Subject: drive cage for our tower server

Hello,

Buyers of our tower server want room for four more 3.5-inch drives, each changed without tools while the others run. Please design a four-bay hot-plug drive cage for the free tunnel in the chassis. We expect to take 20,000 a year and can pay 25 euros each, tooling included.

The tunnel is 150 mm wide and 119.5 mm high. The cage slides in from the front. Four M4 screws with 9 mm heads hold it to the chassis face on 157 x 90 mm, the lower pair 16 mm above the tunnel's floor. Metalwork and fixings may reach 190 mm behind that face; cables have room beyond. The thin front sheet carries the cage, so it may weigh 1.25 kg empty. It must make electrical contact with the tunnel's roof. Technicians should see at once which holes take the screws.

The drives are SFF-8301, SAS or SATA, in our carrier: 28 mm thick and 108.3 mm over two runners, each 20 mm wide with 1 mm chamfers. The drive's middle lies 55.3 mm from the plain runner's outer face. At the other runner a lever, 11 mm wide, hooks into the surface it slides on, 4 to 9 mm behind the mouth, and pulls with up to 100 N. With the drive home, that runner ends 148 mm behind the mouth. A loaded carrier weighs 8 N. Plugging takes 40 N a drive; the connectors may give 0.5 mm with all four pushed.

At the rear we bring two disk-drive power plugs, one SFF-8087 data cable and a small management cable. A power plug can need 80 N to pull off.

The drives give off 40 W. Our fans draw 2.5 l/s at up to 30 Pa, and that air should pass the drives, not go round the cage. It all stays indoors and dry. When the cage comes out, people pull on whatever is in the middle of its mouth, with up to 150 N.

Your works presses and folds sheet metal. Its dies raise forms of 4 mm at most and draw only round collars.

---

## What the tunnel and the carriers fix

I measure from the middle of the floor's front edge: x across, y back, z up from the floor. The screws then lie at x = ±78.5, z = 12.5 and 102.5, and the tunnel runs from z = -3.5 to 116.

The loads are 32 N of drives on the floor, 40 N on each connector, 100 N from a lever, 80 N on a power plug and 150 N on the middle of the mouth.

## Choosing the layout

| Question | Chosen | Rejected, and why |
|---|---|---|
| Drives | On edge: 144 mm inside less 4 x 26.1 leaves 39.6 mm for air and dividers | Stacked flat: 119.5 less two sheets and four drives leaves 13.1 mm, and three shelves take 3 of it |
| Between bays | Short channels at the mouth, with guides on floor and roof | Three full-depth sheets, 106 x 155 x 1: 0.39 kg against 0.11, so the cage weighs about 1.4 kg |
| Body | Open shell with a separate roof | Box folded whole: its blank is about 520 mm wide against 390, so it needs a bigger die |
| Board | Five hooks and one screw | Six screws and nuts: 120,000 of each a year, against a 25 euro price |
| Data | Four lanes straight to the SFF-8087 socket | Expander: a costly chip that four drives on four lanes don't need |
| Finish | Coil galvanised before pressing | Painting afterwards: another operation on every piece, for a dry place |

## How thick the sheet must be

The mass limit and the carrier's stop settle this. The steel pieces have about 131,000 mm² of sheet, so at 1 mm they weigh 1.03 kg, and the board and bought parts bring the cage to about 1.1 kg. At 1.2 mm it would weigh about 1.3 kg.

The stop is a tab 12.5 mm wide that hangs 3 mm from the roof. With 100 N at its tip, 3.5 mm from the middle of the roof sheet, it sees 350 N·mm / 2.08 mm³ = 168 MPa. I take yield as 220 MPa; DX51D guarantees none, so the coil must be ordered with that minimum. At 0.8 mm the same sum gives 255 MPa, so 1 mm it is.

## Steering a carrier

A 28 mm carrier with 0.4 mm of play and a 6.6 mm divider gives a pitch of 35 mm. The runners need lanes, made 20.4 mm wide. On the divider lines, collars 14.6 mm wide form their sides. Oval collars would suit, but the dies draw round ones, so two stand 21.4 mm apart and guide over 36 mm. Beside the walls only 9.3 mm is left, too little for a collar, so lips are folded up out of windows.

The walls stand 5.3 mm outside the outer bays. A rib 5 mm high fills that space at the mouth. It is beyond the 4 mm that the dies can raise, so it is a folded strip, welded on.

The roof lies at z = 109.5, and the rail over the mouth reaches down to 109.2, so a carrier's nose doesn't catch the roof's edge. A pad 0.6 mm high in each bay lifts the front of a carrier that is home to about 0.15 mm under the rail.

## Drawing a drive home without loading its connector

The lever hooks into a 12 x 6 mm slot in the roof, from y = 3.5 to 9.5. The strip ahead of the slot is 2.5 mm wide. With 100 N at its middle and fixed ends, it sees 100 x 12 / 8 / 1.04 = 144 MPa. The runner then meets the stop's face at y = 148, which takes the rest of the lever's pull. With the carrier's rear end on the floor, the drive passes 0.4 mm under that tab.

## A board pushed from both sides

The board stands on two ledges, its front at y = 160. Held only at its side hooks, 135 mm apart, it would bow: with 85 mm of net height, 2.4 mm thick, four drives at 40 N give about 2.4 mm. So a rear post holds its middle by the top of an air window. Each half then bows under 0.1 mm, plus what the supports give.

The post's hook takes about 100 N. At the highest contact, 9 mm above the middle of its 6 x 1 mm neck, that is 900/6 + 100/6 = 167 MPa.

Pushes from the cables' side go into two T-shaped roof tabs, the floor's rear tab and the fronts of the hooks. The board lifts 9 mm to come off, and one captive M3 screw stops that.

## Air and earthing

At 2.5 l/s, 40 W warms the air by 13 K. Three dividers with twelve vents of 4.6 x 4 mm, and the ribs, leave about 840 mm²: 3.0 m/s, or some 13 of the fans' 30 Pa at a loss factor of 2.5. The board's windows and top notch open 25% of it. A lip under the mouth laps 2 mm over the tunnel's sill. Round the body 1.5 to 2 mm stays free, so foam 3 mm thick closes it: a strip on the rail ahead of the fingers, and a wrap round the walls and base, behind the riveter's front holes.

Six fingers touch the tunnel's roof, pressed down 0.85 mm while the screws sit in the middle of their holes. Cut from the 1 mm rail, they would strain about 0.75% and yield. In 0.3 mm spring steel, even the full 1.35 mm down to the top strips strains them only 0.36%.

## Pieces and how they are made

| Piece | Count | Material | Process, and what it asks |
|---|---|---|---|
| Shell | 1 | Galvanised DX51D, 1 mm | Progressive die; inside radius 1 mm, reliefs at flange ends |
| Top plate, front rail, base plate | 1 each | Same | Progressive dies; flat laps or dimples for welds |
| Wall rib | 2 | Same | Progressive die; half-sheared pegs locate it |
| Divider, rear post | 3 + 1 | Same | Compound die for blank and vents, then a forming die; ends drawn round |
| Finger strip | 3 | 301 spring steel, half hard, 0.3 mm | Small progressive die; tips turned down |
| Backplane | 1 | FR4, 2.4 mm, six layers | Etched, laminated, drilled, routed; round inside corners |
| Washer | 4 | Black PC film, self-adhesive | Steel-rule die |
| Foam strip, foam wrap | 1 each | Soft PU foam, 3 mm, self-adhesive | Cut from tape 4 mm wide; the wrap is bent round the base's corners |

Bought: four SFF-8482 receptacles, the rear sockets (not drawn), fourteen 2.4 mm blind rivets, an M3 clinch nut, and the captive screw with its retainer.

## Order of assembly

1. Press in the clinch nut. Weld the base plate and ribs to the open shell.
2. Slide the top plate in under the shell's top strips and rivet it to the walls.
3. Put in the rear post, then the dividers, and rivet them at head and foot. The base plate has 12 mm holes for the riveter.
4. Weld the fingers to the rail, and the rail to the top plate through the mouths.
5. Hook on the soldered board, lower it and drive its screw.
6. Stick on the washers, the foam strip and the foam wrap.

## Check against the brief

The model still lacks parts needed before release: the management header, the power headers with their pin holes, and the SFF-8087 socket.

- **Tunnel:** met. The body is 146 mm wide in 150, with 0.5 mm free above its top strips and 1.5 mm below.
- **Screws:** met, with 4.9 mm holes on 157 x 90 mm. Black washers mark them.
- **Dies:** met for raised forms, 3 mm at most against 4, and for collars, all round. The ends of the dividers and the rear post also have corners drawn 2 mm deep; the works must confirm these, or they must be slit.
- **Depth:** met; the screw's cap ends 168.4 mm behind the chassis face, within 190.
- **Mass:** met, about 1.1 kg against 1.25.
- **Carriers:** met for fit, with 0.4 mm of play in the lanes and between dividers, and 0.7 mm between a divider and a rib. If the rear end is lifted more than 0.4 mm on the way in, the drive catches the stop tab. Only the carrier's weight keeps it down, and a hand pressing on its front can tip it over the floor's pad, so the roof still needs a pad ahead of the tab.
- **Swapping:** to be tested. A drive pulls straight out at the front without tools, but first boards must show that the others run on undisturbed.
- **Drives' weight:** met. 32 N across the floor, counting only 48 mm of unbroken sheet, gives 73 MPa.
- **Lever, 100 N:** met if the coil has its 220 MPa: 168 MPa at the stop.
- **Connectors, 0.5 mm:** to be tested. I estimate 0.32 mm, and 0.49 with a board 0.2 mm thin. The usual 10% tolerance allows 0.24 mm, which would exceed the limit, so the board's order must hold it closer.
- **Power plug, 80 N pull:** to be tested; the board should give about 0.5 mm. Pushing a plug on may bend it 1 mm beside the lower header. That is unsolved: the shell's rear flange needs a tab between its hooks to back the board there.
- **Cables:** missed in part. The board's rear has places for two power headers and peg holes for the SFF-8087 socket, but the brief doesn't name the management cable's plug. The buyer must give its type and contacts before release, so that the header can be chosen and placed; there is room above the widest air window.
- **Air:** to be tested. Slits of about 1.5 mm above the rail, behind the lip and behind the ends of the mounting flanges, and the corners beside the lip, would let air go round the drives, so the foam closes the way behind them. Between the strip's ends and the wrap, at most 0.95 mm stays open over the top strips: 2 x 15 x 0.95 = 29 mm², beside the 840 mm² at the dividers and ribs. Some air can also leave through the roof's holes and pass above it. How much goes round the drives is to be tested with carriers in place. The foam adds two pieces and some drag as the cage slides in.
- **Roof contact:** to be tested. When the cage hangs on its screws, their holes let it drop (4.9 - 4)/2 = 0.45 mm. Fingers pressed only 0.4 mm would lose the roof; with 0.85 mm they keep 0.85 - 0.45 = 0.4 mm. Pressed down to the top strips they strain 0.36%, so the 301 must be at least half hard. Tolerances share the 0.4 mm, so first cages are to be tested.
- **150 N on the middle divider:** to be tested. Each 2.6 mm² neck carries 75 N, 29 MPa on average, but the notch beside it peaks far higher and may yield locally well below 150 N. If it stays bent, the neck must be widened.
- **Sideways on a divider:** no target, but a weak spot. I expect yield near 100 N. The buyer must say whether hands also pull sideways; if so, the channel needs fewer vents.
- **Price:** not costed; quotes for pieces and tooling must be set against the 25 euros before any die is ordered. Galvanised coil, hooks instead of screws and no expander serve it.

design.py (build123d, millimetres) builds the pieces and their assembly, and ends with product, the parts list, where each made piece names the folder of its shop programs. Its other words: bodies: what moves as one, the first standing still; joins: how the copies of a body hold; flexible: thin and springy; order: each copy with the way it comes from, and how far; show: about six seconds of the product at work; stands: false if it is held, hung or bolted down; mounted: what a wall, door or bench holds; set: formed after fitting; part_of: the larger machine; carries: the load of its use; yearly: how many are made in a year; spec: the ratings, loads, sizes and flows of such a product; tools: tool points with their payload.

FILE: design.py
"""Hot-plug cage for four 3.5-inch drives. Sizes run from the middle of the floor's front edge."""
from build123d import *


# Sheet
T, R = 1, 1  # thickness, inside radius
MID, BEND, RELIEF = T / 2, R + T, 1.5
UP, DOWN, BACK, SIDES = (0, 0, 1), (0, 0, -1), (0, 1, 0), (-1, 1)
STANDING, HANGING, FROM_EDGE = (Align.CENTER, Align.CENTER, Align.MIN), (Align.CENTER, Align.CENTER, Align.MAX), (Align.CENTER, Align.MIN)

# Bays: each takes a carrier with an SFF-8301 drive, 101.6 x 147 x 26.1. Lever and side springs are the carrier's.
PITCH = 35
BAYS = [PITCH * (i - 1.5) for i in range(4)]
LINES = [-PITCH, 0, PITCH]
HALF, HEIGHT = 72, 115.5  # to a wall, over the top strips
DEPTH = 160  # to the board
ROOF = 109.5  # underside of the top plate
LANE = 20.4  # between the upright guides of a carrier's runner, centred on its bay
GUIDE_YS = (46, 103)
OVAL_L, OVAL_W, GUIDE_H = 36, PITCH - LANE, 2.5
COLLARS = [(x, y + end * (OVAL_L - OVAL_W) / 2) for x in LINES for y in GUIDE_YS for end in SIDES]
LIP_X, LIP_L, LIP_H, LIP_R, LIP_WINDOW_X, LIP_WINDOW_W, LIP_WINDOW_L = BAYS[-1] + LANE / 2, 31, 3, 1.5, 65, 7.6, 39  # guides beside the walls
PAD_Y, PAD_L, PAD_W, PAD_H = 24.5, 9, 4.6, 0.6
BRIDGE_Y, BRIDGE_L, BRIDGE_W, FOOT_BRIDGE_H, HEAD_BRIDGE_H = 10, 16.6, 13.6, 3, 2.5
POST_Y = 134  # rivets of the rear post
FEET = [(x, BRIDGE_Y) for x in LINES] + [(0, POST_Y)]
KEY_Y, KEY_W, KEY_H = 9.2, 4.5, 6.5  # a tab behind each rivet keys the legs and the forked foot of a divider or the post

# Shell
STRIP_W = 9.5
LEDGE_X, LEDGE_W, LEDGE_D = 52.5, 20, 8
FLANGE_X, FLANGE_Z, FLANGE_R = 83.5, 6, 2.5
MOUNT_X, MOUNT_ZS, MOUNT_D = 78.5, (12.5, 102.5), 4.9
BEAD_L, BEAD_W, BEAD_R, BEAD_H = 74, 3.5, 1.5, 1.5
BUMP_Y, BUMP_ZS, BUMP_L, BUMP_W, BUMP_R, BUMP_H = 136, (23.5, 85), 19.5, 4, 1.8, 2
REAR_X, HOOK_X, HOOK_ZS = 68, 67, ((18, 40), (94, 113))
THROAT_Z, NOSE_H, NOSE_W, NOSE_LEAD = 6, 8, 5.5, 2  # the board drops into a throat in each hook
HOOK_PLAY = 0.3  # all in front of the board, whose back lies on the noses
SHELL_D = DEPTH - HOOK_PLAY - 2 * BEND  # two bends lead from the wall to the hooks
TAB_W, TAB_H, TAB_ROOT = 15, 5.2, 22
SCREW_Z, SCREW_D, NUT_HOLE = 5, 3, 4.2  # M3 clinch nut for the board's screw
LOBE_W, LOBE_R = 9.6, 3.5  # the tab rises round the nut
PEG_H, PEG_PLAY = 0.6, 0.1  # half-shears locate what is welded to the shell

# Wall rib: a vented strip welded to the whole wall, instead of drawn from it
RIB_Y, RIB_Z, RIB_H, RIB_CREST, RIB_FOOT_L, RIB_CREST_L = 10.5, 55, 5, 5, 89, 78
RIB_VENTS, RIB_VENT_PITCH, RIB_VENT_H, VENT_FRONT, VENT_CREST, VENT_BACK = 11, 7, 3.6, 4.3, 1.2, 3.2
RIB_LAP, RIB_PEG_D, RIB_PEGS = 11, 3, [(25.5, -33), (25.5, 33)]

# Top plate
TOP_X, TOP_D, BACK_X, BACK_H = 71.8, 157, 63.2, 5.5
EAR_YS, EAR_W, EAR_Z, EAR_RIVET_Z = (16, 76, 143), 10, 100.3, 105.1
VENT_Y, VENT_L, VENT_W, VENT_R = 112, 22, 10, 3
LATCH_Y, LATCH_L, LATCH_W = 6.5, 6, 12  # seats for the carriers' levers, ahead of the drives
STOP_Y, STOP_W, STOP_H = 148, 12.5, 3  # a carrier's upper runner meets this tab before its plug bottoms
HOOD_X, HOOD_Y, HOOD_L, HOOD_W, HOOD_H = 66.4, 5, 9, 6, 2.5
SEAT_D, SEAT_H = 5.5, 0.5
CLIP_Y, CLIP_W, CLIP_D, CLIP_TAB, CLIP_SLOT = 151.5, 20, 3.3, 10.6, 1.7

# Front rail
RAIL_X, RAIL_D, RAIL_Z, RAIL_TOP = 70.9, 27, 109.2, HEIGHT - T
NOTCH_W, HOOD_NOTCH_W = 16, 5.6
DIMPLE_Y, DIMPLE_D, DIMPLE_H = 14.5, 4, RAIL_TOP - ROOF - 2 * T

# Finger strip: two springs that stand 1.35 over the top strips and earth the cage to the chassis
FINGER_X, FINGER_Y, FINGER_L, FINGER_ROOT, FINGER_TIP, FINGER_GAP, FINGER_RISE = 8, 7.5, 13.5, 5, 3.6, 1.4, 3.46
FINGER_T, FINGER_LEAD, SPINE_W, SPINE_D = 0.3, (2.5, -1.5), 24, 5.3  # half-hard 301; tips turned down, spine under the rail

# Base plate
BASE_X, BASE_D, SKIRT_W, SKIRT_H = 70.3, 150, 131, 5.5
ACCESS_D = 12  # way in for the riveter
BASE_PEG_D, BASE_PEGS = OVAL_W - T - PEG_PLAY, (COLLARS[0], COLLARS[-1])  # they enter two of the floor's collars

# Divider
DIVIDER_Y, DIVIDER_W = 1.1, 6.6
DIVIDER_D = 20
DIVIDER_Z = FOOT_BRIDGE_H - 2 * T  # its foot lies under the floor's bridge
DIVIDER_L = ROOF - HEAD_BRIDGE_H - DIVIDER_Z
NECK_W, LEG_END = DIVIDER_W - 2 * BEND, 2.5
FOOT_W, FOOT_Y, FOOT_HOLE_Y, FORK_Y = 7.6, 3, BRIDGE_Y - DIVIDER_Y, BRIDGE_Y - DIVIDER_Y + KEY_Y - 0.2
DIVIDER_VENT_W, DIVIDER_VENT_H = DIVIDER_W - 2 * T, 4  # the vents end halfway round the bends
VENT_ZS = [11.3 + 8 * i for i in range(12)]

# Backplane, with y upward from its lower edge
BOARD_W, BOARD_H, BOARD_R = 143, 114, 3
BOARD_T = 2.4  # six layers
WINDOW_Y, WINDOW_H = 28, 35.6
WINDOWS = [((x + 8.9, WINDOW_Y), 18.6, WINDOW_H) for x in BAYS[:3]] + [((55.5, WINDOW_Y), 10.5, WINDOW_H), ((-33.8, 75.5), 20.2, 23.5), ((44.4, 75.5), 33, 23.5)]
WINDOW_R, BOARD_NOTCH_W, BOARD_NOTCH_Y = 3.5, 25.5, 92.2
SLOT_X, SLOT_W, SLOT_R, SLOT_DROP = HOOK_X + MID, 3.8, 1.5, 12
HEADER_X, HEADER_YS, HEADER_PITCH = -58.6, (104.4, 77.1), 5.08  # pin 1 of two disk-drive power headers on the rear
DATA_X, DATA_Y, DATA_PEG_PITCH, DATA_PEG_D = 0.85, 76.3, 16, 1.55  # pegs of the SFF-8087 socket on the rear
SOCKETS = [(x - 9.55, 34.6) for x in BAYS]  # SFF-8323: 3.5 from the drive's base, 20.7 below its middle

# Rear post: a divider with a fifth hook that holds the middle of the board by the top of an air window
POST_FRONT = POST_Y - FOOT_HOLE_Y
POST_HOOK_X, POST_HOOK_Z, POST_HOOK_H = -DIVIDER_W / 2, WINDOW_Y + WINDOW_H / 2 - R - THROAT_Z, 19
POST_HOOK_PLAY = 0.1  # behind the board, for the play of the post's rivets

# SFF-8482 receptacle: 7 signal and 15 power contacts at 1.27, 7 second-port contacts at 0.8
SOCKET_L, SOCKET_W, SOCKET_H, BASE_L, TONGUE_L, TONGUE_W, TAIL_X = 36, 4.2, 8.15, 43.6, 33.6, 1.4, 3
SIGNAL_YS = [15.875 - 1.27 * i for i in range(7)]
SECOND_YS = [7.48 - 0.8 * i for i in range(7)]
POWER_YS = [1.905 - 1.27 * i for i in range(15)]
LOCKS, LOCK_HOLE = [(-1.2, side * (SOCKET_L + 2.5) / 2) for side in SIDES], 1.5  # board locks, across the slot from the tails

# Captive panel screw, M3: the cap snaps over a retainer that is soldered to the board
RETAINER_HOLE, RETAINER_D, RETAINER_H, CAP_D, SCREW_L = 5, 7, 4.5, 9, 10

# Blind rivets, and the film washers round the mounting holes
RIVET_D, RIVET_HOLE, RIVET_HEAD, RIVET_BULB = 2.4, 2.6, 5, 3.6
SINK_ANGLE = 120  # flush heads in the walls
WASHER_D, WASHER_T = 10, 0.25

# Foam, drawn free: the tunnel presses it to between 1.5 and 2
FOAM_T, FOAM_W, FOAM_Y, WRAP_Y = 3, 4, 3, 19  # the strip lies ahead of the fingers, the wrap behind the riveter's front holes


def folded(plane, points, length, thickness=T):
    """Sheet whose middle follows the points, with a bend at each corner."""
    path = [Vector(p) for p in points]
    with BuildPart(mode=Mode.PRIVATE) as sheet:
        with BuildSketch():
            for side in (Side.LEFT, Side.RIGHT):
                add(Face(Wire.make_polygon(path, close=False).offset_2d(thickness / 2, Kind.INTERSECTION, side)))
        extrude(amount=length, dir=(0, 0, 1))
        for before, corner, after in zip(path, path[1:], path[2:]):
            inward = ((before - corner).normalized() + (after - corner).normalized()).normalized()
            for out in (thickness / 2, -thickness / 2):
                fillet(sheet.edges().filter_by(Axis.Z).sort_by_distance(corner - inward * out)[0], R + MID + out)
    return plane * sheet.part


def notch(xs, ys, zs):
    """Takes out what lies between two values of x, y and z."""
    with Locations(tuple(sum(span) / 2 for span in (xs, ys, zs))):
        Box(*[abs(b - a) for a, b in (xs, ys, zs)], mode=Mode.SUBTRACT)


def pierce(d, points, axis=(0, 0, 1)):
    with Locations([Plane(p, z_dir=axis) for p in points]):
        Cylinder(d / 2, 3 * T, mode=Mode.SUBTRACT)


def form(shape, points, rise, along=(1, 0, 0)):
    """Raises a shape out of the sheet's face at each point, and hollows it from behind."""
    with Locations([Plane(p, along, rise) for p in points]):
        add(shape)
        add(Pos(0, 0, -T) * shape, mode=Mode.SUBTRACT)


def emboss(l, w, r, h):
    """A flat top l x w on walls at 45 degrees."""
    with BuildPart(mode=Mode.PRIVATE) as shape:
        with BuildSketch():
            if l == w:
                Circle(r + h)
            else:
                RectangleRounded(l + 2 * h, w + 2 * h, r + h)
        extrude(amount=h, taper=45)
    return shape.part


def bridge(h):
    with BuildPart(mode=Mode.PRIVATE) as shape:
        with BuildSketch(Plane.XZ):
            Trapezoid(BRIDGE_L, h, 45, align=FROM_EDGE)
        extrude(amount=BRIDGE_W / 2, both=True)
    return shape.part


def peg(d):
    return Cylinder(d / 2, PEG_H, align=STANDING, mode=Mode.PRIVATE)


def hood():
    with BuildPart(mode=Mode.PRIVATE) as shape:
        with BuildSketch(Plane.XZ):
            Trapezoid(HOOD_L, HOOD_H, 45, align=FROM_EDGE)
        extrude(amount=HOOD_W / 2, both=True)
        split(bisect_by=Plane((0, 0, HOOD_H / 2), z_dir=(0, HOOD_H, HOOD_W)), keep=Keep.BOTTOM)
    return shape.part


def collar(d, h, points, rise):
    with Locations([Plane(p, z_dir=rise) for p in points]):
        Cylinder((d + T) / 2, h, align=STANDING)
        Cylinder(d / 2, 2 * (h + T), mode=Mode.SUBTRACT)


def tabs(w, h, points, way):
    """Tabs that face the mouth, standing up (1) or hanging (-1) at each point, cut from the sheet behind it."""
    with BuildPart(mode=Mode.PRIVATE) as tab:
        add(folded(Plane.YZ.offset(-w / 2), [(-BEND, -way * MID), (MID, -way * MID), (MID, way * h)], w))
        fillet(tab.edges().filter_by(Axis.Y).group_by(Axis.Z, reverse=way > 0)[0], MID)
    for x, y, z in points:
        notch((x - w / 2 - 1.2 * T, x + w / 2 + 1.2 * T), (y - R - MID, y + h + 1.3 * T), (z, z - way * T))
    with Locations(points):
        add(tab.part)


def guides(z, way, lip_h):
    """Collars on the divider lines and lips beside the walls, standing up (1) or hanging (-1) from a face."""
    collar(OVAL_W - T, GUIDE_H, [(x, y, z) for x, y in COLLARS], (0, 0, way))
    with BuildSketch(Plane.XY.offset(z)) as windows:
        with Locations([(side * LIP_WINDOW_X, y) for side in SIDES for y in GUIDE_YS]):
            RectangleRounded(LIP_WINDOW_W, LIP_WINDOW_L, MID)
    extrude(windows.sketch, T, both=True, mode=Mode.SUBTRACT)
    middle = z - way * MID
    with BuildPart(mode=Mode.PRIVATE) as lip:
        add(folded(Plane.XZ.offset(-LIP_L / 2), [(LIP_X - BEND, middle), (LIP_X + MID, middle), (LIP_X + MID, z + way * lip_h)], LIP_L))
        fillet(lip.edges().filter_by(Axis.X).group_by(Axis.Z, reverse=way > 0)[0], min(LIP_R, lip_h - R - MID))
    with Locations([Pos(0, y) * Rot(0, 0, turn) for turn in (0, 180) for y in GUIDE_YS]):
        add(lip.part)


def throat(x, y, z, h):
    """What is cut from a hook's blade, h high, to seat the board whose face is at y."""
    end = BOARD_T + NOSE_W
    with BuildSketch(Plane((x, y, z + THROAT_Z), x_dir=BACK, z_dir=(1, 0, 0)), mode=Mode.PRIVATE) as cut:
        Polygon((-HOOK_PLAY, h), (-HOOK_PLAY, 0), (BOARD_T, 0), (BOARD_T, NOSE_H - NOSE_LEAD), (BOARD_T + NOSE_LEAD, NOSE_H), (end, NOSE_H), (end, h), align=None)
        fillet(cut.vertices().group_by(Axis.Y)[0], R)
    extrude(cut.sketch, T, mode=Mode.SUBTRACT)


def finger_outline(gap):
    root, tip, end = FINGER_ROOT / 2 + gap, FINGER_TIP / 2 + gap, FINGER_L + FINGER_LEAD[0] + T
    with BuildSketch(mode=Mode.PRIVATE) as outline:
        Polygon((-root, 0), (root, 0), (tip, end), (-tip, end), align=None)
    return outline.sketch


def make_shell():
    wall, rear, front = HALF + MID, SHELL_D + R + MID, BEND + RELIEF
    with BuildPart() as shell:
        # Floor, wall and top strip
        add(folded(Plane.XZ.offset(-SHELL_D), [(0, -MID), (wall, -MID), (wall, HEIGHT - MID), (HALF + T - STRIP_W, HEIGHT - MID)], SHELL_D))
        notch((0, FLANGE_X), (0, front), (FLANGE_Z - RELIEF, HEIGHT))
        notch((0, FLANGE_X), (0, front + RELIEF), (HEIGHT - BEND - MID, HEIGHT))
        with BuildSketch(Plane.XY.offset(-T)):  # the board stands on this ledge
            with Locations((LEDGE_X, SHELL_D)):
                Trapezoid(LEDGE_W + LEDGE_D * 1.2, LEDGE_D, 60, align=FROM_EDGE)
        extrude(amount=T)
        # Mounting flange
        add(folded(Plane.XY.offset(FLANGE_Z), [(wall, front), (wall, MID), (FLANGE_X, MID)], HEIGHT - FLANGE_Z))
        fillet(shell.edges().filter_by(Axis.Y).group_by(Axis.X)[-1], FLANGE_R)
        form(emboss(BEAD_L, BEAD_W, BEAD_R, BEAD_H), [(MOUNT_X, T, sum(MOUNT_ZS) / 2)], BACK, UP)
        collar(MOUNT_D, BEAD_H, [(MOUNT_X, T, z) for z in MOUNT_ZS], BACK)
        # Bumps, and the wall's holes for rivets and for the rib's pegs
        form(emboss(BUMP_L, BUMP_W, BUMP_R, BUMP_H), [(HALF, BUMP_Y, z) for z in BUMP_ZS], (-1, 0, 0), UP)
        with Locations([Plane((HALF + T, y, EAR_RIVET_Z), z_dir=(1, 0, 0)) for y in EAR_YS]):
            CounterSinkHole(RIVET_HOLE / 2, RIVET_HEAD / 2, T, SINK_ANGLE)
        pierce(RIB_PEG_D + PEG_PLAY, [(wall, y, RIB_Z + z) for y, z in RIB_PEGS], (1, 0, 0))
        # Rear flange, with two hooks for the board
        low, high = HOOK_ZS[0][0], HOOK_ZS[1][1]
        add(folded(Plane.XY.offset(low), [(wall, SHELL_D - T), (wall, rear), (REAR_X, rear)], high - low))
        root = HOOK_X + BEND + MID
        for z0, z1 in HOOK_ZS:
            notch((0, root), (SHELL_D, DEPTH), (z0 - RELIEF, z1 + RELIEF))
            add(folded(Plane.XY.offset(z0), [(root, rear), (SLOT_X, rear), (SLOT_X, DEPTH + BOARD_T + NOSE_W)], z1 - z0))
            throat(HOOK_X, DEPTH, z0, z1 - z0)
        fillet(shell.edges().filter_by(Axis.X).group_by(Axis.Y)[-1], RELIEF)
        mirror(about=Plane.YZ)
        # Floor
        guides(0, 1, LIP_H)
        form(emboss(PAD_L, PAD_W, MID, PAD_H), [(x, PAD_Y, 0) for x in BAYS], UP, BACK)
        form(bridge(FOOT_BRIDGE_H), FEET, UP)
        pierce(RIVET_HOLE, [(x, y, FOOT_BRIDGE_H) for x, y in FEET])
        tabs(KEY_W, KEY_H, [(x, BRIDGE_Y + KEY_Y, 0) for x in LINES], 1)
        tabs(KEY_W, KEY_H + 2 * T, [(0, POST_Y + KEY_Y, 0)], 1)
        # Rear tab, on splayed shoulders
        with BuildSketch(Plane.XY.offset(-T)):
            Polygon(*[(side * w / 2, y) for side in SIDES for w, y in ((TAB_ROOT, SHELL_D), (TAB_W, DEPTH - BEND - MID))[::side]], align=None)
        extrude(amount=T, dir=UP)
        add(folded(Plane.YZ.offset(-TAB_W / 2), [(SHELL_D, -MID), (DEPTH - MID, -MID), (DEPTH - MID, TAB_H)], TAB_W))
        fillet(shell.edges().filter_by(Axis.Y).filter_by_position(Axis.Z, TAB_H - 0.1, TAB_H + 0.1), RELIEF)
        with BuildSketch(Plane.XZ.offset(-DEPTH)):
            with Locations((0, R)):
                RectangleRounded(LOBE_W, SCREW_Z + LOBE_W / 2 - R, LOBE_R, align=FROM_EDGE)
        extrude(amount=T)
        pierce(NUT_HOLE, [(0, DEPTH - MID, SCREW_Z)], BACK)
    return shell.part


def make_wall_rib():
    up, down, drop = Vector(-1, 1).normalized(), Vector(1, 1).normalized(), RIB_H - T
    crest = Vector(MID - RIB_H, RIB_Y)
    back = crest + (0, RIB_CREST)
    slope = (RIB_H - MID) / up.Y - MID  # its front edge bears on the wall
    foot, lap = crest - up * slope, back + (drop, drop)
    with BuildPart() as rib:
        add(folded(Plane.XY.offset(-RIB_CREST_L / 2), [foot, crest, back, lap, lap + (0, RIB_LAP)], RIB_CREST_L))
        with BuildSketch(Plane(foot, x_dir=up, z_dir=down)):  # the front slope widens toward the wall
            Polygon((0, -RIB_FOOT_L / 2), (slope - T, -RIB_CREST_L / 2), (slope - T, RIB_CREST_L / 2), (0, RIB_FOOT_L / 2), align=None)
        extrude(amount=MID, both=True)
        fillet(rib.edges().filter_by(Axis.X).group_by(Axis.Y)[-1], BEND)
        for vent in ([crest - up * VENT_FRONT, crest, crest + (0, VENT_CREST)], [back - (0, VENT_CREST), back, back + down * VENT_BACK]):
            cutter = folded(Plane.XY.offset(-RIB_VENT_H / 2), vent, RIB_VENT_H, 2 * T)
            with Locations([(0, 0, (i - RIB_VENTS // 2) * RIB_VENT_PITCH) for i in range(RIB_VENTS)]):
                add(cutter, mode=Mode.SUBTRACT)
        form(peg(RIB_PEG_D), [(0, y, z) for y, z in RIB_PEGS], (1, 0, 0), UP)
    return rib.part

def make_top_plate():
    middle, back = ROOF + MID, TOP_D - MID
    with BuildPart() as plate:
        with BuildSketch(Plane.XY.offset(ROOF)):
            with Locations((0, T)):
                RectangleRounded(2 * TOP_X, TOP_D - BEND - T, MID, align=FROM_EDGE)
        extrude(amount=T)
        add(folded(Plane.YZ.offset(-BACK_X), [(TOP_D - BEND - T, middle), (back, middle), (back, ROOF + BACK_H)], 2 * BACK_X))
        for side in SIDES:
            x, top, root = side * PITCH, HEIGHT - MID, TOP_D - BEND - MID
            notch((x - CLIP_TAB / 2 - CLIP_SLOT, x + CLIP_TAB / 2 + CLIP_SLOT), (root, TOP_D), (ROOF, HEIGHT))
            add(folded(Plane.YZ.offset(x - CLIP_TAB / 2), [(root, middle), (DEPTH - MID, middle), (DEPTH - MID, top), (root, top)], CLIP_TAB))
            with BuildSketch(Plane.XY.offset(HEIGHT - T)):
                with Locations((x, CLIP_Y)):
                    RectangleRounded(CLIP_W, CLIP_D, MID, align=FROM_EDGE)
            extrude(amount=T)
            # Ears, riveted to the wall
            root, ear = side * (HALF - BEND - MID), side * (HALF - MID)
            for y in EAR_YS:
                notch((root, side * HALF), (y - EAR_W / 2 - RELIEF, y + EAR_W / 2 + RELIEF), (ROOF, ROOF + T))
                add(folded(Plane.XZ.offset(-y - EAR_W / 2), [(root, middle), (ear, middle), (ear, EAR_Z)], EAR_W))
            pierce(RIVET_HOLE, [(ear, y, EAR_RIVET_Z) for y in EAR_YS], (1, 0, 0))
        fillet(plate.edges().filter_by(Axis.X).group_by(Axis.Z)[0], BEND)
        guides(ROOF, -1, GUIDE_H)
        form(hood(), [(side * HOOD_X, HOOD_Y, ROOF) for side in SIDES], DOWN, (-1, 0, 0))
        form(bridge(HEAD_BRIDGE_H), [(x, BRIDGE_Y, ROOF) for x in LINES], DOWN)
        form(emboss(SEAT_D, SEAT_D, SEAT_D / 2, SEAT_H), [(0, POST_Y, ROOF)], DOWN)
        pierce(RIVET_HOLE, [(x, BRIDGE_Y, ROOF - HEAD_BRIDGE_H) for x in LINES] + [(0, POST_Y, ROOF - SEAT_H)])
        tabs(KEY_W, KEY_H, [(x, y + KEY_Y, ROOF) for x, y in FEET], -1)
        tabs(STOP_W, STOP_H, [(x, STOP_Y, ROOF) for x in BAYS], -1)
        with BuildSketch(Plane.XY.offset(ROOF)):
            with Locations([(x, VENT_Y) for x in BAYS]):
                RectangleRounded(VENT_W, VENT_L, VENT_R)
            with Locations([(x, LATCH_Y) for x in BAYS]):
                RectangleRounded(LATCH_W, LATCH_L, R)
        extrude(amount=T, mode=Mode.SUBTRACT)
    return plate.part

def make_front_rail():
    middle = RAIL_TOP - MID
    with BuildPart() as rail:
        add(folded(Plane.YZ.offset(-RAIL_X), [(RAIL_D, middle), (MID, middle), (MID, RAIL_Z)], 2 * RAIL_X))
        for x, w in [(x, NOTCH_W) for x in LINES] + [(-HOOD_X, HOOD_NOTCH_W), (HOOD_X, HOOD_NOTCH_W)]:
            notch((x - w / 2, x + w / 2), (0, T), (RAIL_Z, ROOF + T))
        notch((HALF + T - STRIP_W, HALF), (0, BEND + MID), (RAIL_TOP - BEND, RAIL_TOP))
        # Dimples, spot welded to the top plate
        form(emboss(DIMPLE_D, DIMPLE_D, DIMPLE_D / 2, DIMPLE_H), [(x, DIMPLE_Y, RAIL_TOP - T) for x in BAYS], DOWN)
        with BuildSketch(Plane.XY.offset(RAIL_TOP - T)):  # windows for the fingers
            with Locations([(x + side * FINGER_X, FINGER_Y) for x in LINES for side in SIDES]):
                add(finger_outline(FINGER_GAP))
        extrude(amount=T, mode=Mode.SUBTRACT)
    return rail.part


def make_finger_strip():
    root = Vector(MID, -FINGER_T / 2)
    crest = root + (FINGER_L - MID, FINGER_RISE)
    with BuildPart(mode=Mode.PRIVATE) as finger:
        add(folded(Plane.YZ.offset(-FINGER_ROOT / 2), [(0, root.Y), root, crest, crest + FINGER_LEAD], FINGER_ROOT, FINGER_T))
        extrude(finger_outline(0), 2 * FINGER_RISE, both=True, mode=Mode.INTERSECT)
    with BuildPart() as strip:
        Box(SPINE_W, SPINE_D, FINGER_T, align=(Align.CENTER, Align.MAX, Align.MAX))
        with Locations([(side * FINGER_X, 0) for side in SIDES]):
            add(finger.part)
    return strip.part


def make_base_plate():
    with BuildPart() as plate:
        with BuildSketch(Plane.XY.offset(-2 * T)):
            with Locations((0, BEND)):
                RectangleRounded(2 * BASE_X, BASE_D - BEND, BEND, align=FROM_EDGE)
        extrude(amount=T)
        add(folded(Plane.YZ.offset(-SKIRT_W / 2), [(BEND + T, -T - MID), (MID, -T - MID), (MID, -SKIRT_H)], SKIRT_W))
        fillet(plate.edges().filter_by(Axis.Y).group_by(Axis.Z)[0], BEND)
        pierce(ACCESS_D, [(x, y, -T) for x, y in FEET])
        form(peg(BASE_PEG_D), [(x, y, -T) for x, y in BASE_PEGS], UP)
    return plate.part


def make_divider():
    with BuildPart() as divider:
        # Half a channel, its end drawn round so that the whole section carries a push
        Box(DIVIDER_W, DIVIDER_D, DIVIDER_L / 2, align=(Align.CENTER, Align.MIN, Align.MIN))
        open_faces = lambda: [divider.faces().sort_by(axis)[-1] for axis in (Axis.Y, Axis.Z)]
        fillet([e for e in divider.edges() if not any(e in face.edges() for face in open_faces())], BEND)
        offset(amount=-T, openings=open_faces())
        with BuildSketch(*[Plane.YZ.offset(side * DIVIDER_W / 2) for side in SIDES]):  # parts the legs from the foot
            with Locations((BEND, 0)):
                RectangleRounded(2 * DIVIDER_D, 2 * LEG_END, MID, align=(Align.MIN, Align.CENTER))
        extrude(amount=BEND, both=True, mode=Mode.SUBTRACT)
        with BuildSketch():  # riveted foot, forked round its key
            with Locations((0, FOOT_Y)):
                RectangleRounded(FOOT_W, DIVIDER_D - FOOT_Y, MID, align=FROM_EDGE)
        extrude(amount=T)
        notch((T - DIVIDER_W / 2, DIVIDER_W / 2 - T), (FORK_Y, DIVIDER_D), (0, T))
        pierce(RIVET_HOLE, [(0, FOOT_HOLE_Y, MID)])
        mirror(about=Plane.XY.offset(DIVIDER_L / 2))
        with Locations([(0, 0, z) for z in VENT_ZS]):
            Box(DIVIDER_VENT_W, 2 * BEND, DIVIDER_VENT_H, mode=Mode.SUBTRACT)
    return divider.part


def make_rear_post():
    face, z = DEPTH + POST_HOOK_PLAY - POST_FRONT, POST_HOOK_Z - FOOT_BRIDGE_H
    channel = make_divider()
    with BuildPart() as post:
        add(channel)
        with Locations((POST_HOOK_X, DIVIDER_D, z)):
            Box(T, face + BOARD_T + NOSE_W - DIVIDER_D, POST_HOOK_H, align=Align.MIN)
        throat(POST_HOOK_X, face, z, POST_HOOK_H)
        fillet(post.edges().filter_by(Axis.X).group_by(Axis.Y)[-1], RELIEF)
    return post.part


def make_backplane():
    with BuildPart() as board:
        with BuildSketch():
            RectangleRounded(BOARD_W, BOARD_H, BOARD_R, align=FROM_EDGE)
            for centre, w, h in WINDOWS + [((0, BOARD_H), BOARD_NOTCH_W, 2 * (BOARD_H - BOARD_NOTCH_Y))]:
                with Locations(centre):
                    RectangleRounded(w, h, WINDOW_R, mode=Mode.SUBTRACT)
            for low, _ in HOOK_ZS:
                with Locations([(side * SLOT_X, low - SLOT_DROP) for side in SIDES]):
                    RectangleRounded(SLOT_W, SLOT_DROP + THROAT_Z + R, SLOT_R, align=FROM_EDGE, mode=Mode.SUBTRACT)
            with Locations((0, SCREW_Z)):
                Circle(RETAINER_HOLE / 2, mode=Mode.SUBTRACT)
            with Locations(SOCKETS), Locations(LOCKS):
                Circle(LOCK_HOLE / 2, mode=Mode.SUBTRACT)
            with Locations((DATA_X, DATA_Y)), GridLocations(DATA_PEG_PITCH, 0, 2, 1):
                Circle(DATA_PEG_D / 2, mode=Mode.SUBTRACT)
        extrude(amount=BOARD_T)
    return board.part


def make_receptacle():
    with BuildPart() as housing:
        with BuildSketch():  # base, with an ear at each end
            with Locations((-0.4, 0)):
                Rectangle(5.4, BASE_L)
            with Locations((1.1, 0)), GridLocations(0, BASE_L - 5, 1, 2):
                Rectangle(8.4, 5)
        extrude(amount=2)
        with Locations([(TAIL_X, y) for y in SIGNAL_YS + SECOND_YS + POWER_YS]):  # solder tails
            Box(1.6, 0.35, 0.25, align=STANDING)
        Box(SOCKET_W, SOCKET_L, SOCKET_H - T, align=STANDING)
        with GridLocations(0, SOCKET_L + 2.5, 1, 2):  # pointed guide posts
            Box(2.4, 2.5, SOCKET_H + T, align=STANDING)
        chamfer(housing.edges().group_by(Axis.Z)[-1], 0.9)
        with Locations(LOCKS):
            Cylinder(LOCK_HOLE / 2 - 0.05, 3, align=HANGING)
        with BuildSketch(Plane.XY.offset(2)):  # slot for the drive's tongue, stepped aside at the key
            Rectangle(TONGUE_W, TONGUE_L)
            with Locations((0.6, SECOND_YS[3])):
                Rectangle(TONGUE_W, 5.4)
            with Locations([(-1, y) for y in SIGNAL_YS + POWER_YS]):
                Rectangle(1, 0.7)
            with Locations([(1.4, y) for y in SECOND_YS]):
                Rectangle(0.5, 0.4)
        extrude(amount=SOCKET_H, mode=Mode.SUBTRACT)
    return housing.part


def make_rivet(flush=False):
    shank, head, bore, back = RIVET_D / 2, RIVET_HEAD / 2, 0.7, -2 * T
    with BuildPart() as rivet:  # blind rivet, as set
        with BuildSketch(Plane.XZ):
            with BuildLine():
                if flush:
                    cone = PolarLine((head, 0), shank - head, -90 - SINK_ANGLE / 2, length_mode=LengthMode.HORIZONTAL)
                    Polyline((0, back - RIVET_D), (0, -bore), (bore, -bore), (bore, 0), (head, 0))
                else:
                    cone = Polyline((head, 0.3), (head, 0), (shank, 0))
                    Polyline((0, back - RIVET_D), (0, 0.3), (bore, 0.3), (bore, 1))
                    ThreePointArc((bore, 1), (1.6, 0.8), (head, 0.3))
                Polyline(cone @ 1, (shank, back), (RIVET_HOLE / 2 + 0.1, back))
                ThreePointArc((RIVET_HOLE / 2 + 0.1, back), (RIVET_BULB / 2, back - 0.8), (shank, back - RIVET_D))
                Line((shank, back - RIVET_D), (0, back - RIVET_D))
            make_face()
        revolve(axis=Axis.Z)
    return rivet.part


def make_flush_rivet():
    return make_rivet(flush=True)


def make_screw_retainer():
    with BuildPart() as retainer:  # its bore lets the screw float
        Cylinder(RETAINER_D / 2, RETAINER_H, align=STANDING)
        Cylinder(RETAINER_HOLE / 2 - 0.05, 1.5, align=HANGING)
        Hole(SCREW_D / 2 + 0.25)
    return retainer.part


def make_captive_screw():
    with BuildPart() as screw:  # locks and earths the board
        with BuildSketch():
            Circle(CAP_D / 2)
            with PolarLocations(CAP_D / 2, 24):
                Rectangle(0.4, 0.4, rotation=45, mode=Mode.SUBTRACT)
        extrude(amount=4, both=True)
        Cylinder(RETAINER_D / 2 + 0.25, RETAINER_H, align=HANGING, mode=Mode.SUBTRACT)
        Cylinder(SCREW_D / 2, SCREW_L, align=HANGING)
        with BuildSketch(screw.faces().sort_by(Axis.Z)[-1]):  # cross recess
            Rectangle(3.6, 0.8)
            Rectangle(0.8, 3.6)
        extrude(amount=-2, mode=Mode.SUBTRACT)
    return screw.part


def make_clinch_nut():
    with BuildPart() as nut:  # pressed into the floor's rear tab
        Cylinder(3.15, 1.5, align=STANDING)
        Cylinder(NUT_HOLE / 2, 2 * 0.9)
        Hole(SCREW_D / 2)
    return nut.part


def make_washer():
    with BuildPart() as washer:
        with BuildSketch():
            Circle(WASHER_D / 2)
            Circle(MOUNT_D / 2, mode=Mode.SUBTRACT)
        extrude(amount=WASHER_T)
    return washer.part


def make_foam_strip():
    with BuildPart() as strip:  # on the rail, between the shell's top strips
        Box(2 * (HALF + T - STRIP_W) - T, FOAM_W, FOAM_T, align=(Align.CENTER, Align.MIN, Align.MIN))
    return strip.part


def make_foam_wrap():
    with BuildPart() as wrap:  # down one wall, under the base plate and up the other wall
        with BuildSketch(Plane.XZ.offset(-FOAM_W)):
            with Locations((0, -2 * T - FOAM_T)):
                Rectangle(2 * (HALF + T + FOAM_T), HEIGHT + 2 * T + FOAM_T, align=FROM_EDGE)
            with Locations((0, -2 * T)):
                Rectangle(2 * (HALF + T), 2 * HEIGHT, align=FROM_EDGE, mode=Mode.SUBTRACT)
        extrude(amount=FOAM_W)
    return wrap.part


if __name__ == "__main__":
    cage = Pos(0, 0, SKIRT_H)
    board = cage * Pos(0, DEPTH + BOARD_T, 0) * Rot(90, 0, 0)
    divider, fingers, rib, washer = make_divider(), make_finger_strip(), make_wall_rib(), make_washer()
    receptacle, rivet, flush_rivet = make_receptacle(), make_rivet(), make_flush_rivet()
    assembly = Compound(children=[
        cage * make_shell(),  # Shell-1
        *[cage * Pos(side * HALF, 0, RIB_Z) * Rot(0, 90 - side * 90, 0) * rib for side in SIDES],  # Wall rib
        cage * make_top_plate(),  # Top plate-1
        cage * make_front_rail(),  # Front rail-1
        *[cage * Pos(x, FINGER_Y, RAIL_TOP - T) * fingers for x in LINES],  # Finger strip
        cage * Pos(0, DEPTH - T, SCREW_Z) * Rot(90, 0, 0) * make_clinch_nut(),  # Clinch nut-1
        cage * make_base_plate(),  # Base plate-1
        *[cage * Pos(x, DIVIDER_Y, DIVIDER_Z) * divider for x in LINES],  # Divider
        cage * Pos(0, POST_FRONT, FOOT_BRIDGE_H) * make_rear_post(),  # Rear post-1
        *[cage * Pos(side * (HALF + T), y, EAR_RIVET_Z) * Rot(0, side * 90, 0) * flush_rivet for side in SIDES for y in EAR_YS],  # Flush rivet
        *[cage * Pos(x, BRIDGE_Y, DIVIDER_Z) * Rot(180, 0, 0) * rivet for x in LINES],  # Rivet
        cage * Pos(0, POST_Y, FOOT_BRIDGE_H - T) * Rot(180, 0, 0) * rivet,  # Rivet-4
        *[cage * Pos(x, BRIDGE_Y, ROOF - HEAD_BRIDGE_H + T) * rivet for x in LINES],  # Rivet
        cage * Pos(0, POST_Y, ROOF - SEAT_H + T) * rivet,  # Rivet-8
        board * make_backplane(),  # Backplane-1
        *[board * Pos(x, y, BOARD_T) * receptacle for x, y in SOCKETS],  # Drive receptacle
        board * Pos(0, SCREW_Z) * Rot(180, 0, 0) * make_screw_retainer(),  # Screw retainer-1
        board * Pos(0, SCREW_Z, -RETAINER_H) * Rot(180, 0, 0) * make_captive_screw(),  # Captive screw-1
        *[cage * Pos(side * MOUNT_X, 0, z) * Rot(90, 0, 0) * washer for side in SIDES for z in MOUNT_ZS],  # Washer
        cage * Pos(0, FOAM_Y, RAIL_TOP) * make_foam_strip(),  # Foam strip-1
        cage * Pos(0, WRAP_Y, 0) * make_foam_wrap(),  # Foam wrap-1
    ])

STEEL = {"material": "galvanised steel DX51D", "finish": "zinc steel"}
product = {
    "name": "Four-bay 3.5-inch drive cage",
    "yearly": 20000,
    "part_of": "tower server",
    "stands": False,
    "mounted": ["Shell-1"],
    "pieces": {
        "Shell": {"folder": "shell", **STEEL},
        "Wall rib": {"folder": "wall_rib", **STEEL},
        "Top plate": {"folder": "top_plate", **STEEL},
        "Front rail": {"folder": "front_rail", **STEEL},
        "Finger strip": {"folder": "finger_strip", "material": "stainless spring steel 301", "finish": "stainless steel", "flexible": True},
        "Base plate": {"folder": "base_plate", **STEEL},
        "Divider": {"folder": "divider", **STEEL},
        "Rear post": {"folder": "rear_post", **STEEL},
        "Backplane": {"folder": "backplane", "material": "FR4", "finish": "green"},
        "Washer": {"folder": "washer", "material": "PC", "finish": "black plastic"},
        "Foam strip": {"folder": "foam_strip", "material": "PU foam", "finish": "black plastic", "flexible": True},
        "Foam wrap": {"folder": "foam_wrap", "material": "PU foam", "finish": "black plastic", "flexible": True},
        "Drive receptacle": {"bought": "SAS receptacle SFF-8482, 29 contacts, vertical, surface mount with two through-hole board locks", "material": "PPS-GF40", "finish": "black plastic", "grams": 2.5},
        "Rivet": {"bought": "steel blind rivet 2.4 x 6, dome, zinc steel, grip 0.5 to 3", "material": "mild steel", "finish": "zinc steel", "grams": 0.3, "set": True},
        "Flush rivet": {"bought": "steel blind rivet 2.4 x 6, countersunk 120, zinc steel, grip 1.5 to 3", "material": "mild steel", "finish": "zinc steel", "grams": 0.2, "set": True},
        "Clinch nut": {"bought": "CLINCH M3"},
        "Screw retainer": {"bought": "solder-on retainer for a snap-in captive screw, 7 x 4.5, tinned steel", "material": "mild steel", "finish": "tin", "grams": 1.1},
        "Captive screw": {"bought": "snap-in captive panel screw M3 x 10, spring-loaded, knurled cap 9 with cross recess", "material": "stainless steel 303", "finish": "stainless steel", "grams": 2.7,
                          "threads": [{"male": True, "d": SCREW_D, "pitch": 0.5, "from": [0, 0, -RETAINER_H], "to": [0, 0, -SCREW_L]}]},
    },
    "bodies": {"cage": ["Shell-1"]},
    "joins": [
        # The welds are spot welds
        ["Base plate-1", "Shell-1", "weld"],
        *[[f"Wall rib-{i}", "Shell-1", "weld"] for i in (1, 2)],
        ["Front rail-1", "Top plate-1", "weld"],
        *[[f"Finger strip-{i}", "Front rail-1", "weld"] for i in range(1, 4)],
        ["Clinch nut-1", "Shell-1", "press"],
        *[[f"Drive receptacle-{i}", "Backplane-1", "solder"] for i in range(1, 5)],
        ["Screw retainer-1", "Backplane-1", "solder"],
        *[[f"Washer-{i}", "Shell-1", "glue"] for i in range(1, 5)],  # self-adhesive
        ["Foam strip-1", "Front rail-1", "glue"],
        ["Foam wrap-1", "Shell-1", "glue"],
    ],
    "order": [
        {"put": ["Shell-1"]},
        {"put": ["Clinch nut-1"], "from": [0, -1, 0], "travel": 5},
        {"put": ["Base plate-1"], "from": [0, 0, -1], "travel": 15},
        {"put": ["Wall rib-1"], "from": [1, 0, 0], "travel": 15},
        {"put": ["Wall rib-2"], "from": [-1, 0, 0], "travel": 15},
        {"put": ["Top plate-1"], "from": [0, -1, 0], "travel": DEPTH + 10},
        {"put": [f"Flush rivet-{i}" for i in range(1, 4)], "from": [-1, 0, 0], "travel": 10},
        {"put": [f"Flush rivet-{i}" for i in range(4, 7)], "from": [1, 0, 0], "travel": 10},
        {"put": ["Rear post-1"], "path": [[0, -2.5, 0], [PITCH / 2, 0, 0], [0, -DEPTH - 10, 0]]},
        {"put": ["Divider-1", "Divider-2", "Divider-3"], "from": [0, -1, 0], "travel": 30},
        {"put": [f"Rivet-{i}" for i in range(1, 5)], "from": [0, 0, -1], "travel": 15},
        {"put": [f"Rivet-{i}" for i in range(5, 9)], "from": [0, 0, 1], "travel": 15},
        {"group": "rail", "steps": [{"put": ["Front rail-1"]}, {"put": [f"Finger strip-{i}" for i in range(1, 4)], "from": [0, 0, -1], "travel": 10}]},
        {"put": ["@rail"], "from": [0, -1, 0], "travel": 35},
        {"group": "board", "steps": [{"put": ["Backplane-1"]}, {"put": ["Screw retainer-1"], "from": [0, 1, 0], "travel": 10},
                                     {"put": [f"Drive receptacle-{i}" for i in range(1, 5)], "from": [0, -1, 0], "travel": 15}]},
        {"put": ["@board"], "path": [[0, 0, NOSE_H + R], [0, 30, 0]]},
        {"put": ["Captive screw-1"], "from": [0, 1, 0], "travel": 15},
        {"put": [f"Washer-{i}" for i in range(1, 5)], "from": [0, -1, 0], "travel": 10},
        {"put": ["Foam strip-1"], "from": [0, 0, 1], "travel": 10},
        {"put": ["Foam wrap-1"], "from": [0, 0, -1], "travel": 130},
    ],
    "show": [{"light": True, "seconds": 3}, {"light": False, "seconds": 1}, {"light": True, "seconds": 2}],
    "carries": [{"on": ["Shell-1"], "newtons": 32}],  # four drives in their carriers
    "spec": {
        "mates": [["Shell-1", "drive 3.5 bay"]],
        "swap": {"pull": [0, -1, 0], "grip": "Divider-2", "tools": True},  # the whole cage, after four screws and four plugs of the server
        "air": {"in": [0, -1, 0], "watts": 40, "rise": 15},
        "volts": 12, "watts": 40,  # and a 5 V rail beside it
        "loads": [
            {"on": "Divider-2", "newtons": 150, "way": [0, -1, 0], "at": [0, DIVIDER_Y + DIVIDER_D, SKIRT_H + ROOF / 2]},  # the cage is drawn out by hand
            *[{"on": f"Drive receptacle-{i}", "newtons": 40, "way": [0, 1, 0]} for i in range(1, 5)],  # a drive is plugged
            {"on": "Backplane-1", "newtons": 55, "way": [0, -1, 0], "at": [DATA_X, DEPTH + BOARD_T, SKIRT_H + DATA_Y]},  # the data plug is pushed home
            {"on": "Backplane-1", "newtons": 80, "way": [0, 1, 0], "at": [HEADER_X, DEPTH + BOARD_T, SKIRT_H + HEADER_YS[0] - 1.5 * HEADER_PITCH]},  # a power plug is pulled
        ],
    },
}
